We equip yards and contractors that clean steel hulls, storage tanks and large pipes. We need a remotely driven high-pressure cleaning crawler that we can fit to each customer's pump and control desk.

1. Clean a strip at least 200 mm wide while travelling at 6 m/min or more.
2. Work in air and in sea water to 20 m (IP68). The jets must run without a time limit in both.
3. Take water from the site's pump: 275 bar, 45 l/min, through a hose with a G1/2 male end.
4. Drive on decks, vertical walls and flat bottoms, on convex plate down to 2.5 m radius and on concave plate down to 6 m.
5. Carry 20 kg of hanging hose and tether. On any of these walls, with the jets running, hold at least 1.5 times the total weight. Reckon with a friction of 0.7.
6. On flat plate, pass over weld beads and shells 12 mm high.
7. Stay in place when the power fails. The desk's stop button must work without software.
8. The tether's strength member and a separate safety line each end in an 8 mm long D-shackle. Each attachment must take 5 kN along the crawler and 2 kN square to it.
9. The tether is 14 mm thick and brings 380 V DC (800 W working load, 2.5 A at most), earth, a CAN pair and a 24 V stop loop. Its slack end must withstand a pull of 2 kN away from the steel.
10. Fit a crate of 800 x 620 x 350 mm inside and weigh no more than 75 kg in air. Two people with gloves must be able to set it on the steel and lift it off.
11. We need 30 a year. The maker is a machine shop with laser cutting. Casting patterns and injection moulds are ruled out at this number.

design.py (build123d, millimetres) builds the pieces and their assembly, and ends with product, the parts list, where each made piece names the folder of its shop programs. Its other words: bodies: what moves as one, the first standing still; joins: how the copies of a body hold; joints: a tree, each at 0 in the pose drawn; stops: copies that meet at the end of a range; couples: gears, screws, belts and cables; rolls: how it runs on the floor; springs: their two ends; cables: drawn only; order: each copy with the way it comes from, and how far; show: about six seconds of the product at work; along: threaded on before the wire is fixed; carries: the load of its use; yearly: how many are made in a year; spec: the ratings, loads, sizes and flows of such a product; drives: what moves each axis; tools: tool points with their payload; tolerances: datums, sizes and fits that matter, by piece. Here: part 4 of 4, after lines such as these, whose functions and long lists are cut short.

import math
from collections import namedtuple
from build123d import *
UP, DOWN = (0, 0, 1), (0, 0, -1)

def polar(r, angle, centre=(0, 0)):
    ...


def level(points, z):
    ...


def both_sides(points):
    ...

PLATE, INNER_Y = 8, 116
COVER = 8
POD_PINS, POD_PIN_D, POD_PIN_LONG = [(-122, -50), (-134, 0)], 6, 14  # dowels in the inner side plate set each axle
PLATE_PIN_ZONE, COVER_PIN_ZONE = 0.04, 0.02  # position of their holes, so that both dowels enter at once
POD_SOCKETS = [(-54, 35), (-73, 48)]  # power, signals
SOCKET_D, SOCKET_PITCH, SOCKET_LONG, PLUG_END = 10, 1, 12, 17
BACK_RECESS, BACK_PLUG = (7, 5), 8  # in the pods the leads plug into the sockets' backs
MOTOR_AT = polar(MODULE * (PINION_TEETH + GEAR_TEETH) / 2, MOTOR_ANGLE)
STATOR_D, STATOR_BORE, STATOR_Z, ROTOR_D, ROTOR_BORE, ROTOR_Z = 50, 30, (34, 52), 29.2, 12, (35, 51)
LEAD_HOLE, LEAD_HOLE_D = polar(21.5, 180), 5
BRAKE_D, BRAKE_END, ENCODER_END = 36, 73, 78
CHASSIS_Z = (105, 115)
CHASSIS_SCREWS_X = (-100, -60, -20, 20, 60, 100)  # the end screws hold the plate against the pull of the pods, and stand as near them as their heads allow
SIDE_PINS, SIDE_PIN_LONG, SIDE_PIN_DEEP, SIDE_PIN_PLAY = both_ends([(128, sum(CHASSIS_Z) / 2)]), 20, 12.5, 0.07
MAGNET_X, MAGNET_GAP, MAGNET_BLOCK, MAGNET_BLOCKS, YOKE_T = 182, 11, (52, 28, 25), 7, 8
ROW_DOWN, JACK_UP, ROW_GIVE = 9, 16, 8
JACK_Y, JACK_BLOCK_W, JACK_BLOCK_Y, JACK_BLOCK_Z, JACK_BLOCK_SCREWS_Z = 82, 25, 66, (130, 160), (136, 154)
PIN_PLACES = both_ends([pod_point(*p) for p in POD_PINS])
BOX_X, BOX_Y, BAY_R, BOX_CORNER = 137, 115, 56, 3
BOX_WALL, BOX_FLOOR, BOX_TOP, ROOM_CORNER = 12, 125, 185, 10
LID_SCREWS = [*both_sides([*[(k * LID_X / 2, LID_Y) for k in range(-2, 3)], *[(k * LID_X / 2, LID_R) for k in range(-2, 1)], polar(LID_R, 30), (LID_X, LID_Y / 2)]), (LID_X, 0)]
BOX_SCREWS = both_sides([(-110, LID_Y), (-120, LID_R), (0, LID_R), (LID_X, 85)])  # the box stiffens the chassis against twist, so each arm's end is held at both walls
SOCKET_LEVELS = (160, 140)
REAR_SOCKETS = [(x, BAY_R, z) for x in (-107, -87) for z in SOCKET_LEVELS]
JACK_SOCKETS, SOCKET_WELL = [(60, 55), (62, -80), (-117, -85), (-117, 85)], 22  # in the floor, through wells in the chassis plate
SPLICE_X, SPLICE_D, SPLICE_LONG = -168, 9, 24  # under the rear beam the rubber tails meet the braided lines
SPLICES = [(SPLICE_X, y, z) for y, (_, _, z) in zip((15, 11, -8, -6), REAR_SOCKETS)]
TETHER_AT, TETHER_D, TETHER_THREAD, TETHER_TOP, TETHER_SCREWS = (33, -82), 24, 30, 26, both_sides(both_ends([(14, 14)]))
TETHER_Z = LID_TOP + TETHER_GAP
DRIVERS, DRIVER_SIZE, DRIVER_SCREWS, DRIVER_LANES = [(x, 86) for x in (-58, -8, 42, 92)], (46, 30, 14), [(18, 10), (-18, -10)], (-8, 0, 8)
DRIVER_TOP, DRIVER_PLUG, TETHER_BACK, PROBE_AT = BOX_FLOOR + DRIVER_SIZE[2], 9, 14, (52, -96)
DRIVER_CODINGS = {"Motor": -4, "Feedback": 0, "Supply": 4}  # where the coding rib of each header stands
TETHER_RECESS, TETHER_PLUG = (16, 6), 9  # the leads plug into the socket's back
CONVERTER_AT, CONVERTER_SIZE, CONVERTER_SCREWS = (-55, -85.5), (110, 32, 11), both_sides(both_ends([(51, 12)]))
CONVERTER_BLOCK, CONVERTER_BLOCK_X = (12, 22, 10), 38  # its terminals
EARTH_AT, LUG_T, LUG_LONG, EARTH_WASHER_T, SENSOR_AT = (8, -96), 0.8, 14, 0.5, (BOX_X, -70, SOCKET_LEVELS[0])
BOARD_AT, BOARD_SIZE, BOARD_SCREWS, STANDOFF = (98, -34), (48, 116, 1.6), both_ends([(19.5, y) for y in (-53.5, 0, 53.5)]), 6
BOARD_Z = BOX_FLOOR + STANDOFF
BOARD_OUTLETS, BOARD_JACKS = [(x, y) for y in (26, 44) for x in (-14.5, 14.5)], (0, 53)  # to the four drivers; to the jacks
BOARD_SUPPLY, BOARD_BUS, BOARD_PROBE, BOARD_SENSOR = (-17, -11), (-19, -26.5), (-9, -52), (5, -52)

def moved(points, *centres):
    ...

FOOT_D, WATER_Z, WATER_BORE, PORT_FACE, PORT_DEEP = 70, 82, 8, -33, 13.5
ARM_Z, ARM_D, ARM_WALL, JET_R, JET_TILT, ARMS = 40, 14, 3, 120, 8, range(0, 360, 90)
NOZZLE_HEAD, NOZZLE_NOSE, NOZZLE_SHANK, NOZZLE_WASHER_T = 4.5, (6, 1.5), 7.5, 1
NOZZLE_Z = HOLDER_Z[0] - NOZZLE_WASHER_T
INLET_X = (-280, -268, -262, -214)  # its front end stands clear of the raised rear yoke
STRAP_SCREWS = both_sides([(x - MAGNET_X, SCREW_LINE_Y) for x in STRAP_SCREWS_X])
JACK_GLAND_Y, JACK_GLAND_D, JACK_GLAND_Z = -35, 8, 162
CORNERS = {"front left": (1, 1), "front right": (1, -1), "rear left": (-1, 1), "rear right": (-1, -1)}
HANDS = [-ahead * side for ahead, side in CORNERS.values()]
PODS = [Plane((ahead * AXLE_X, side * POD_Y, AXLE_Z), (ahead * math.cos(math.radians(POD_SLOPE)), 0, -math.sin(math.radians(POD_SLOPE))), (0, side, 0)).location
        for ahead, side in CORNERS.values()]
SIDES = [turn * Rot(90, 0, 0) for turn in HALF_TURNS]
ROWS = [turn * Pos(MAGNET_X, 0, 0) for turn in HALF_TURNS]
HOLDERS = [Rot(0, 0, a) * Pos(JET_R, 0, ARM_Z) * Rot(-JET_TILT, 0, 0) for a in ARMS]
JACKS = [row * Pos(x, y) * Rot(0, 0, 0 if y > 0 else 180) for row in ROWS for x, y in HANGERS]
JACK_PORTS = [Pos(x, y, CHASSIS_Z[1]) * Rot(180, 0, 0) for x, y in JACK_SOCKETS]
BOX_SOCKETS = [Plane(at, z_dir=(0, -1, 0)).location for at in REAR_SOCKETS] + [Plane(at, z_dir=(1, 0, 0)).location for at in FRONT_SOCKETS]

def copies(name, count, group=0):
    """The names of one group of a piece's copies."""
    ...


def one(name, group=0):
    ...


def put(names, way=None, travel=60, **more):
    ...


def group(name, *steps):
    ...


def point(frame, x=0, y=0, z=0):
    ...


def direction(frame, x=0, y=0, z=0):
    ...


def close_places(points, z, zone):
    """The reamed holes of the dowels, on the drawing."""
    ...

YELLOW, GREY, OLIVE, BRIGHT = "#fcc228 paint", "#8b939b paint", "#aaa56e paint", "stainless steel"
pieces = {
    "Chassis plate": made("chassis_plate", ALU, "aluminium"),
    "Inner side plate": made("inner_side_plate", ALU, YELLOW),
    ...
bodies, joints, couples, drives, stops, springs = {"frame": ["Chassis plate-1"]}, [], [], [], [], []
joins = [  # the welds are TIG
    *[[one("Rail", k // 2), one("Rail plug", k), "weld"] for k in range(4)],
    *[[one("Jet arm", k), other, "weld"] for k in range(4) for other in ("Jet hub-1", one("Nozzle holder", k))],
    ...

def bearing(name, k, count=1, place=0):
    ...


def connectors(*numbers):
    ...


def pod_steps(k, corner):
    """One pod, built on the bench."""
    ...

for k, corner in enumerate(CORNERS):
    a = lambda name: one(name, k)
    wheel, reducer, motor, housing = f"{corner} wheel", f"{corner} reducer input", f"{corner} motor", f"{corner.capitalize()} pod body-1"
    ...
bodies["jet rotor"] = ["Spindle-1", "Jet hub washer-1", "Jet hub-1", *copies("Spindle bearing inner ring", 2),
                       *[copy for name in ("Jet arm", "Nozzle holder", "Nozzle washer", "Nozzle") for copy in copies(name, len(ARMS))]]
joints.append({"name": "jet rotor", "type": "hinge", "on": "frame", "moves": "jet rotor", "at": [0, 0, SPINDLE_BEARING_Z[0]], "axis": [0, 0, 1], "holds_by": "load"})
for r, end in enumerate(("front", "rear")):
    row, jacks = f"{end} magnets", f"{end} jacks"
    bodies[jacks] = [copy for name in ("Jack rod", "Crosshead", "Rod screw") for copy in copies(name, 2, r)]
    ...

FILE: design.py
def side_steps(s):
    """One side, stacked on its inner plate: the pods on their dowels, the float, the outer plate, and the rail through all of it. A pod is changed with the outer plate off."""
    outside, inside = direction(SIDES[s], z=1), direction(SIDES[s], z=-1)
    corners = [(k, corner) for k, (corner, (_, side)) in enumerate(CORNERS.items()) if side == outside[1]]
    jacks = [k for k, jack in enumerate(JACKS) if jack.position.Y * outside[1] > 0]
    return [group(f"side {s + 1}",
                  put(one("Inner side plate", s)), put(copies("Pod dowel", 4, s), outside, 20), put(copies("Side plate dowel", 2, s), inside, 20),
                  *[step for k in jacks for step in (jack_steps(k), put(f"@jack {k + 1}", inside, 20))], put(copies("Jack block screw", 4, s), outside, 25),
                  put(copies("Tie bar", 2, s), outside, 100), put(copies("Tie bar screw", 2, s), inside, 25),
                  *[step for k, corner in corners for step in (pod_steps(k, corner), put(f"@{corner} pod", outside, 120))], put(copies("Pod screw", 6, s), inside, 35),
                  put(one("Side float", s), outside, 110), put(one("Outer side plate", s), outside, 60),
                  put(copies("Pod screw", 6, 2 + s) + copies("Tie bar screw", 2, 2 + s), outside, 40),
                  group(f"rail {s + 1}", put(one("Rail", s)), put(copies("Rail plug", 2, s), inside, 30)), put(f"@rail {s + 1}", outside, 130), put(copies("Rail screw", 2, s), inside, 25),
                  *handle_steps(s)),
            put(f"@side {s + 1}", outside, 80), put(copies("Side plate screw", len(CHASSIS_SCREWS_X), s), outside, 130)]


def jack_steps(k):
    return group(f"jack {k + 1}", put(one("Jack block", k)), put([one("Jack", k), one("Jack rod", k)], UP, 115), put(copies("Jack screw", 2, k), UP, 40))


def handle_steps(s):
    outside, inside = direction(SIDES[s], z=1), direction(SIDES[s], z=-1)
    return [group(f"handle {s + 1}", put(one("Handle", s)), put(one("Handle bracket", s), inside, 10), put(one("Handle bracket", 2 + s), outside, 10),
                  put(one("Handle screw", s), inside, 20), put(one("Handle screw", 2 + s), outside, 20)),
            put(f"@handle {s + 1}", UP, 70),
            put(copies("Bracket washer", 2, s), inside, 8), put(copies("Bracket bolt", 2, s), inside, 15),
            put(copies("Bracket washer", 2, 2 + s), outside, 8), put(copies("Bracket bolt", 2, 2 + s), outside, 15)]


def wheel_steps(k, corner):
    outside = direction(PODS[k], z=1)
    return [put(one("Wheel key", k), direction(PODS[k], x=1), 90), put(one("Wheel hub", k), outside, 40), put(one("Hub washer", k), outside, 10), put(one("Hub screw", k), outside, 30),
            group(f"{corner} tyre", put(one("Rim", k)), put(one("Tyre", k), in_place="poured")),  # pressed and vulcanised onto the rim in its mould
            put(f"@{corner} tyre", outside, 80), put(copies("Rim screw", 6, k), outside, 50)]


def magnet_steps(r):
    """The row is offered up to its two jacks and pinned to their rods; the straps then close the slots."""
    hangers = (2 * r, 2 * r + 1)
    return [group(f"magnet row {r + 1}", put(one("Magnet yoke", r)),
                  *[step for k in hangers for step in (group(f"hanger {k + 1}", put(one("Crosshead", k)), put(copies("Hanger post", 2, k), UP, 25)), put(f"@hanger {k + 1}", UP, 10))],
                  put(copies("Post screw", 4, r), DOWN, 20), put(copies("Row anode screw", 2, r), DOWN, 30), put(copies("Row anode", 2, r), UP, 20), put(copies("Row anode nut", 2, r), UP, 10),
                  put(one("Magnet array", r), DOWN, 20), put(one("Magnet can", r), DOWN, 40), put(copies("Guide block", 2, r), UP, 60), put(copies("Can screw", 4, r), UP, 65),
                  put(copies("Row spring", 2, r), UP, 40), put(copies("Spring plate", 2, r), UP, 10), put(copies("Spring plate screw", 4, r), UP, 15)),  # these screws draw the springs down
            put(f"@magnet row {r + 1}", DOWN, 110), *[put(one("Rod screw", k), path=[direction(JACKS[k], y=-32), [0, 0, 15], direction(ROWS[r], x=180)]) for k in hangers],
            put(copies("Stop strap", 2, r), DOWN, 40), put(copies("Strap screw", len(STRAP_SCREWS), r), DOWN, 40)]


order = [
    put("Chassis plate-1"), put(copies("Eye bush", 2), UP, 15),
    group("swivel",
          put("Swivel housing-1"), *[put(seal, UP, 80) for seal in copies("Spindle seal", 2)], put("Seal circlip-1", UP, 70),
          group("spindle", put("Spindle-1"), put(bearing("Spindle", 0), DOWN, 115), put("Bearing spacer-1", UP, 55), put(bearing("Spindle", 1), UP, 25)), put("@spindle", UP, 170),
          put("Upper gap seal-1", DOWN, 60), put("Lantern ring-1", DOWN, 55), put("Lower gap seal-1", DOWN, 45)),
    put("@swivel", UP), put(copies("Swivel screw", 4), UP, 100),
    group("box",
          put("Electronics box-1"), put(connectors(4, 5), (0, -1, 0), 20), put([*connectors(6, 7), "Depth sensor-1"], (1, 0, 0), 20),
          put(copies("Jack socket", 4) + copies("Jack plug", 4), DOWN, 20),
          put(["Converter-1", "Toothed washer-1"], UP, 70), put("Earth lug-1", UP, 70), put("Earth lock washer-1", UP, 70),
          put([*copies("Converter screw", 4), "Earth screw-1"], UP, 75),
          put(copies("Servo driver", 4) + [plug for kind in DRIVER_CODINGS for plug in copies(f"{kind} plug", 4)], UP, 70), put(copies("Driver screw", 8), UP, 75),
          put([*copies("Standoff", 6), "Leak probe-1"], UP, 75), put("Control board-1", UP, 70), put(copies("Board screw", 6), UP, 70)),
    put("@box", UP, 110), put(copies("Box screw", len(BOX_SCREWS)), DOWN), put(copies("Anode", 2), DOWN), put(copies("Anode screw", 2), DOWN),
    put("Stud coupling-1", (-1, 0, 0), 30),
    group("feed pipe", put("Feed pipe-1"), put("Union nut-1", (1, 0, 0), 25), put("Union nut-2", (-1, 0, 0), 25)), put("@feed pipe", (-1, 0, 0), 240),
    group("inlet", put("Inlet coupling-1"), put("Stud coupling-2", (1, 0, 0), 20)), put("@inlet", (-1, 0, 0)),
    put("Packing washer-1", (0, 1, 0), 45), put("Lock washer-1", UP, 10), put("Tongue bolt-1", UP, 35),
    put("Gland plate-1", DOWN, 40), put(copies("Gland screw", 4), DOWN), put(copies("Shroud post", 4), DOWN, 20),
    put("Shroud-1", DOWN, 30), put(copies("Shroud screw", 8), DOWN), put("Skirt-1", DOWN, 30), put("Band clamp-1", DOWN, 45),
    group("jet cross", put("Jet hub-1"), *[put(one(name, k), (*polar(1, a), 0), 20) for k, a in enumerate(ARMS) for name in ("Jet arm", "Nozzle holder")],
          *[put(one(name, k), direction(holder, z=-1), 20) for k, holder in enumerate(HOLDERS) for name in ("Nozzle washer", "Nozzle")], put("Jet hub washer-1", UP, 30)),
    put("@jet cross", DOWN),
    group("cap", put("Swivel cap-1"), put("Cap O-ring-1", DOWN, 10)), put("@cap", UP, 20), put(copies("Cap screw", 4), UP, 30),
    group("lid", put("Lid-1"), put("Socket gasket-1", UP, 10), put("Tether socket-1", UP, 25), put(copies("Screw seal", 4), UP, 30),
          put(copies("Tether socket screw", 4), UP, 40), put("Socket cap-1", UP, 25), put("Tether back plug-1", DOWN, 15)),  # plugged in with the lid held over the box
    put("Lid gasket-1", UP, 40), put(copies("Compression limiter", len(LID_SCREWS)), UP, 40), put("@lid", UP, 45), put(copies("Lid screw", len(LID_SCREWS)), UP, 45),
    put(one("Bonded seal", len(PODS)), (1, 0, 0), 10), put(one("Test plug", len(PODS)), (1, 0, 0), 20),
    *side_steps(0), put("Anchor bar-1", (0, 1, 0), 30), *side_steps(1),
    put(copies("Line splice", 4), (-1, 0, 0), 150), put(["Front beam-1", "Rear beam-1"], UP, 50), put(copies("Beam screw", 8), UP, 25),
    put("Clamp plate-1", UP, 10), put(copies("Clamp plate screw", 2), UP, 70), put(["Lower clamp half-1", "Upper clamp half-1"], UP, 15), put(copies("Clamp bolt", 2), UP, 45),
    *[step for k, corner in enumerate(CORNERS) for step in wheel_steps(k, corner)],
    *magnet_steps(0), *magnet_steps(1)]


def cable(d, finish, *corners, frame=Location(), most=40):
    """A cable along straights; each corner is rounded as widely as its two legs allow."""
    p = [Vector(corner) for corner in corners]
    legs = [b - a for a, b in zip(p, p[1:])]
    spread = [0, *[math.tan(math.radians(a.get_angle(b)) / 2) for a, b in zip(legs, legs[1:])], 0]
    fits = [(leg.length - 0.2) / (a + b) for leg, a, b in zip(legs, spread, spread[1:])]
    stations = [(p[0], legs[0])]
    for k, (before, after) in enumerate(zip(legs, legs[1:])):
        run = min(most, fits[k], fits[k + 1]) * spread[k + 1]
        stations += [(p[k + 1] - before.normalized() * run, before), (p[k + 1] + after.normalized() * run, after)]
    stations.append((p[-1], legs[-1]))
    kept = [stations[0], *[b for a, b in zip(stations, stations[1:-1]) if min((b[0] - a[0]).length, (b[0] - p[-1]).length) > 1], stations[-1]]
    return {"d": d, "finish": finish, "through": [["frame", point(frame, *at), direction(frame, *way.normalized())] for at, way in kept]}


def pod_leads(pod, hand):
    """From the two back plugs straight up the leads' shaft and across the motor room to stator, brake and encoder. They are unplugged before the inner cover comes off."""
    (power_x, power_y), signals = POD_SOCKETS
    lead = lambda d, finish, *corners: cable(d, finish, *[(x, hand * y, z) for x, y, z in corners], frame=pod, most=4 * d)
    rim = lambda at: polar(BRAKE_D / 2, math.degrees(math.atan2(at[1] - MOTOR_AT[1], at[0] - MOTOR_AT[0])), MOTOR_AT)
    phases, coil, hole = (power_x - 1.5, power_y + 1), (power_x + 2, power_y - 1), moved([LEAD_HOLE], MOTOR_AT)[0]
    start, encoder = SOCKET_LONG + BACK_PLUG, (BRAKE_END + ENCODER_END) / 2
    return [lead(3, "black rubber", (*phases, start), *level([phases, (hole[0], 30), hole], BRAKE_END), (*hole, STATOR_Z[1])),
            lead(2, "red plastic", (*coil, start), *level([coil, rim(coil)], 67)),
            lead(3, "grey plastic", (*signals, start), *level([signals, rim(signals)], encoder))]


def line(socket, corner, first_turn, *corners):
    """A braided line from a front socket of the box, or from the splice of a rear one, to a socket of a pod."""
    pod, hand = PODS[list(CORNERS).index(corner)], HANDS[list(CORNERS).index(corner)]
    x, y = POD_SOCKETS[socket % 2]
    start = (SPLICE_X - SPLICE_LONG, *SPLICES[socket][1:]) if socket < len(SPLICES) else point(BOX_SOCKETS[socket], z=PLUG_END)
    return cable(5, BRIGHT, start, (first_turn, *start[1:]), *corners, *[point(pod, x, hand * y, -PLUG_END - z) for z in (8, 0)])


def tail(socket, turn):
    """The rubber tail of a rear plug, through the bay to its splice."""
    (x, _, z), splice = REAR_SOCKETS[socket], SPLICES[socket]
    return cable(6.5, "black rubber", point(BOX_SOCKETS[socket], z=PLUG_END), (x, turn, z), (SPLICE_X + 14, *splice[1:]), splice)

def driver_lead(d, finish, start, driver, lane, height, *corners):
    """Inside the box: over the corners, and at a height to a plug of a driver."""
    plug = (DRIVERS[driver][0], DRIVERS[driver][1] + DRIVER_LANES[lane])
    return cable(d, finish, start, *corners, (*plug, height), (*plug, DRIVER_TOP + DRIVER_PLUG), most=4 * d)


def from_socket(socket, driver, height, *corners):
    lane = socket % 2
    return driver_lead(3, ("black rubber", "grey plastic")[lane], point(BOX_SOCKETS[socket], z=-SOCKET_LONG), driver, lane, height, *corners)


def on_board(at, above=0):
    return (*moved([at], BOARD_AT)[0], BOARD_Z + BOARD_SIZE[2] + above)


def from_board(driver, height, *corners):
    start = on_board(BOARD_OUTLETS[driver])
    return driver_lead(4, "orange plastic", start, driver, 2, height, *level([start[:2], *corners], height))


def pigtail(d, finish, offset, *corners):
    """Down from the tether socket's back plug, and on through a loop that lets the lid come 150 off."""
    start = moved([offset], TETHER_AT)[0]
    return cable(d, finish, (*start, TETHER_Z - TETHER_BACK - TETHER_PLUG), (*start, corners[0][2]), *corners)


def jack_line(k, *corners, past=()):
    """A jack's moulded lead: down from its motor, and under the chassis to its socket in the box's floor."""
    x, y, z = point(JACKS[k], y=JACK_GLAND_Y, z=JACK_GLAND_Z)
    foot = corners[-1][:2] if corners else (x, y)
    return cable(5, "black rubber", (x, y, z), *corners, *level([foot, *past, JACK_SOCKETS[k]], 82), point(JACK_PORTS[k], z=PLUG_END), most=15)


def jack_lead(start, *corners, to):
    """Inside the box, to the back of a jack's socket."""
    return cable(4, "yellow plastic", start, *corners, (*JACK_SOCKETS[to], corners[-1][2]), point(JACK_PORTS[to], z=-SOCKET_LONG), most=12)


def into_terminal(at):
    x, y, z = on_board(at, 3)
    return [(x - 14, y, z), (x, y, z)]


def on_converter(y, ahead=0):
    return CONVERTER_AT[0] + CONVERTER_BLOCK_X + CONVERTER_BLOCK[0] / 2 + ahead, CONVERTER_AT[1] + y, BOX_FLOOR + CONVERTER_SIZE[2] + CONVERTER_BLOCK[2] / 2


# Rails: 380 V DC, 2.5 A from the desk's isolated, fused and monitored supply, through tether and brown lead to the converter; the box is earthed.
#   What the motors give back on the way down a wall returns through the converter to the desk's dump resistor.
#   48 V, 17.5 A from the converter through the red lead (2.5 mm2) to the control board; CAN comes from the tether in the blue lead.
#   24 V, 1 A, the stop loop: from the desk's fused supply through its stop button, a pair of the tether, the blue lead and the board to each driver and jack.
#     It is the brakes' only supply and feeds the safe-torque-off inputs: opened or cut, it drops brakes and drives without software, whatever the 48 V rail does.
#     The button also opens the 380 V contactor and the pump's dump valve.
#   3.3 V, 0.5 A from the board's fused regulator feeds its processor, tilt sensor and transceiver, and by the white leads depth sensor and leak probe.
#   Each driver makes 5 V, 50 mA for its encoder.
# Drivers 1 to 4 (rear left, rear right, front right, front left): a 5 A fuse each, in a holder on the board; 48 V, stop loop and CAN in the orange lead.
#   Motor (limited to 5 A, which is 110 N m at the wheel, and to 170 W; two contacts a phase) and brake: black lead, upper socket, outer braided line.
#   Encoder and Hall tracks: grey lead, lower socket, inner braided line.
# Jacks 1 to 4, each with its own driver, encoder and load cell: 48 V (0.7 A each, 1.2 peak), stop loop and CAN from one outlet of the board, with a 5 A fuse.
#   The yellow leads run to the two front sockets in the box's floor and on to the rear ones; a black lead joins each socket to its jack.
UPPER, LOWER = SOCKET_LEVELS
cables = [
    *[lead for pod, hand in zip(PODS, HANDS) for lead in pod_leads(pod, hand)],
    line(0, "rear left", -250, (-258, 58, UPPER)),
    line(1, "rear left", -228, (-238, 62, 164)),
    line(2, "rear right", -246, (-248, -50, UPPER)),
    line(3, "rear right", -230, (-234, -54, 162)),
    line(4, "front left", 180, (250, 40, UPPER), (250, 76, UPPER)),
    line(5, "front left", 175, (238, 44, 148), (238, 77, 168)),
    line(6, "front right", 240, (256, -26, UPPER)),
    line(7, "front right", 185, (243, 8, 146), (243, -42, 164)),
    tail(0, 19), tail(1, 19), tail(2, 12), tail(3, 12),
    from_socket(0, 0, UPPER, (-107, 78, UPPER)),
    from_socket(1, 0, UPPER, (-107, 86, LOWER), (-107, 86, UPPER)),
    from_socket(2, 1, 179, (-87, 78, UPPER), (-87, 78, 179)),
    from_socket(3, 1, 170, (-87, 92, LOWER), (-87, 92, 170)),
    from_socket(4, 3, UPPER, (92, 58, UPPER)),
    from_socket(5, 3, 165, (113, 58, LOWER), (113, 86, 165)),
    from_socket(6, 2, UPPER, (84, 36, UPPER)),
    from_socket(7, 2, 168, (100, 36, LOWER), (66, 86, 168)),
    jack_line(0), jack_line(1, past=[(130, -55), (100, -88)]),
    *[jack_line(k, (-MAGNET_X, side * (JACK_Y + JACK_GLAND_Y), 152), (-MAGNET_X, side * 57, 125), past=[(-145, side * 60)]) for k, side in ((2, -1), (3, 1))],
    jack_lead(on_board(BOARD_JACKS), (*on_board(BOARD_JACKS)[:2], 152), (70, 26, 152), to=0),
    jack_lead(on_board(BOARD_JACKS), (*on_board(BOARD_JACKS)[:2], 160), (98, -20, 160), (76, -40, 160), to=1),
    jack_lead(point(JACK_PORTS[1], z=-SOCKET_LONG), (*JACK_SOCKETS[1], 146), (20, -70, 146), (-95, -70, 146), to=2),
    jack_lead(point(JACK_PORTS[0], z=-SOCKET_LONG), (*JACK_SOCKETS[0], 153), (25, 71, 153), (-70, 71, 153), (-85, 99, 153), to=3),
    from_board(0, 183, (56, 84)), from_board(1, 183, (80, 99)), from_board(2, 176), from_board(3, 176),
    pigtail(4, "brown plastic", (-5, -3), (-70, -81, 151), (-70, -81, 178), (8, -91, 178), on_converter(-5, 19), on_converter(-5)),
    pigtail(4, "blue plastic", (3, 5), (-55, -73, 151), (-55, -73, 178), (10, -72, 178), (33, -65, 178), (*into_terminal(BOARD_BUS)[0][:2], 178), *into_terminal(BOARD_BUS)),
    pigtail(2.5, "green plastic", (2, -7), (-85, -99, 154), (-85, -99, 174), (33, -99, 174), *[(EARTH_AT[0] + x, EARTH_AT[1], BOX_FLOOR + 2.3) for x in (25, LUG_LONG)]),
    cable(5, "red plastic", on_converter(6), on_converter(8, 44), *into_terminal(BOARD_SUPPLY)),
    cable(2, "white plastic", (*PROBE_AT, BOX_FLOOR + 5), (*PROBE_AT, 150), (*on_board(BOARD_PROBE)[:2], 150), on_board(BOARD_PROBE), most=10),
    cable(2, "white plastic", (BOX_X - SOCKET_LONG, *SENSOR_AT[1:]), (114, *SENSOR_AT[1:]), (*on_board(BOARD_SENSOR)[:2], UPPER), on_board(BOARD_SENSOR), most=10)]

product = {
    "name": "High-pressure cleaning crawler",
    "yearly": 30,
    "pieces": pieces, "bodies": bodies, "joins": joins, "joints": joints, "stops": stops, "couples": couples, "drives": drives, "springs": springs, "cables": cables, "order": order,
    "tolerances": {"Inner side plate": close_places(PIN_PLACES + SIDE_PINS, PLATE / 2, PLATE_PIN_ZONE),
                   "Chassis plate": close_places(both_sides([(x, INNER_Y - SIDE_PIN_DEEP / 2) for x, _ in SIDE_PINS]), sum(CHASSIS_Z) / 2, PLATE_PIN_ZONE),
                   **{f"{corner.capitalize()} inner cover": close_places([(x, hand * y) for x, y in POD_PINS], COVER / 2, COVER_PIN_ZONE) for corner, hand in zip(CORNERS, HANDS)}},
    "rolls": {"along": [1, 0, 0], "wheels": [[f"{corner} wheel", one("Tyre", k)] for k, corner in enumerate(CORNERS)]},
    "tools": [{"on": "Inlet coupling-1", "at": [INLET_X[0], 0, WATER_Z], "payload_kg": 20}],
    "carries": [{"on": ["Inlet coupling-1"], "newtons": 200}, {"on": copies("Magnet yoke", 2), "newtons": 3400}],
    "show": [{"move": {"front jacks": JACK_UP, "rear jacks": JACK_UP, "front magnets": ROW_GIVE, "rear magnets": ROW_GIVE}, "seconds": 0.8},
             {"move": {"front jacks": 0, "rear jacks": 0, "front magnets": 0, "rear magnets": 0}, "seconds": 0.8},
             {"move": {"jet rotor": 720}, "seconds": 0.6}, {"move": {"roll": 300, "jet rotor": 5040}, "seconds": 2.5, "steady": True},
             {"move": {"roll": 120, "jet rotor": 7560}, "seconds": 1.5, "steady": True}],
    "spec": {
        "grams": 68000,
        "size": [700, 548, 308], "volts": 380, "watts": 800, "ip": 68,  # to 20 m
        "mates": [["Inlet coupling-1", "G1/2"]],
        "loads": [{"in": "Swivel housing-1", "bar": 275}, {"in": "Feed pipe-1", "bar": 275}, {"on": "Handle-1", "newtons": 420, "way": [0, 0, 1]},
                  {"on": "Clamp plate-1", "newtons": 2000, "way": [0, 0, 1]},  # half of the crawler with its magnets up; a snag on the tether
                  {"on": "Eye bush-1", "newtons": 5000, "way": [-1, 0, 0]}, {"on": "Eye bush-2", "newtons": 2000, "way": [0, 0, 1]}],  # a fall down a wall, and off a flat bottom
        "flows": [{"of": "water", "bar": 275, "in": [INLET_X[0] + 5, 0, WATER_Z], "out": point(HOLDERS[0], z=NOZZLE_Z - NOZZLE_HEAD + 1), "bore": 1}]},
}
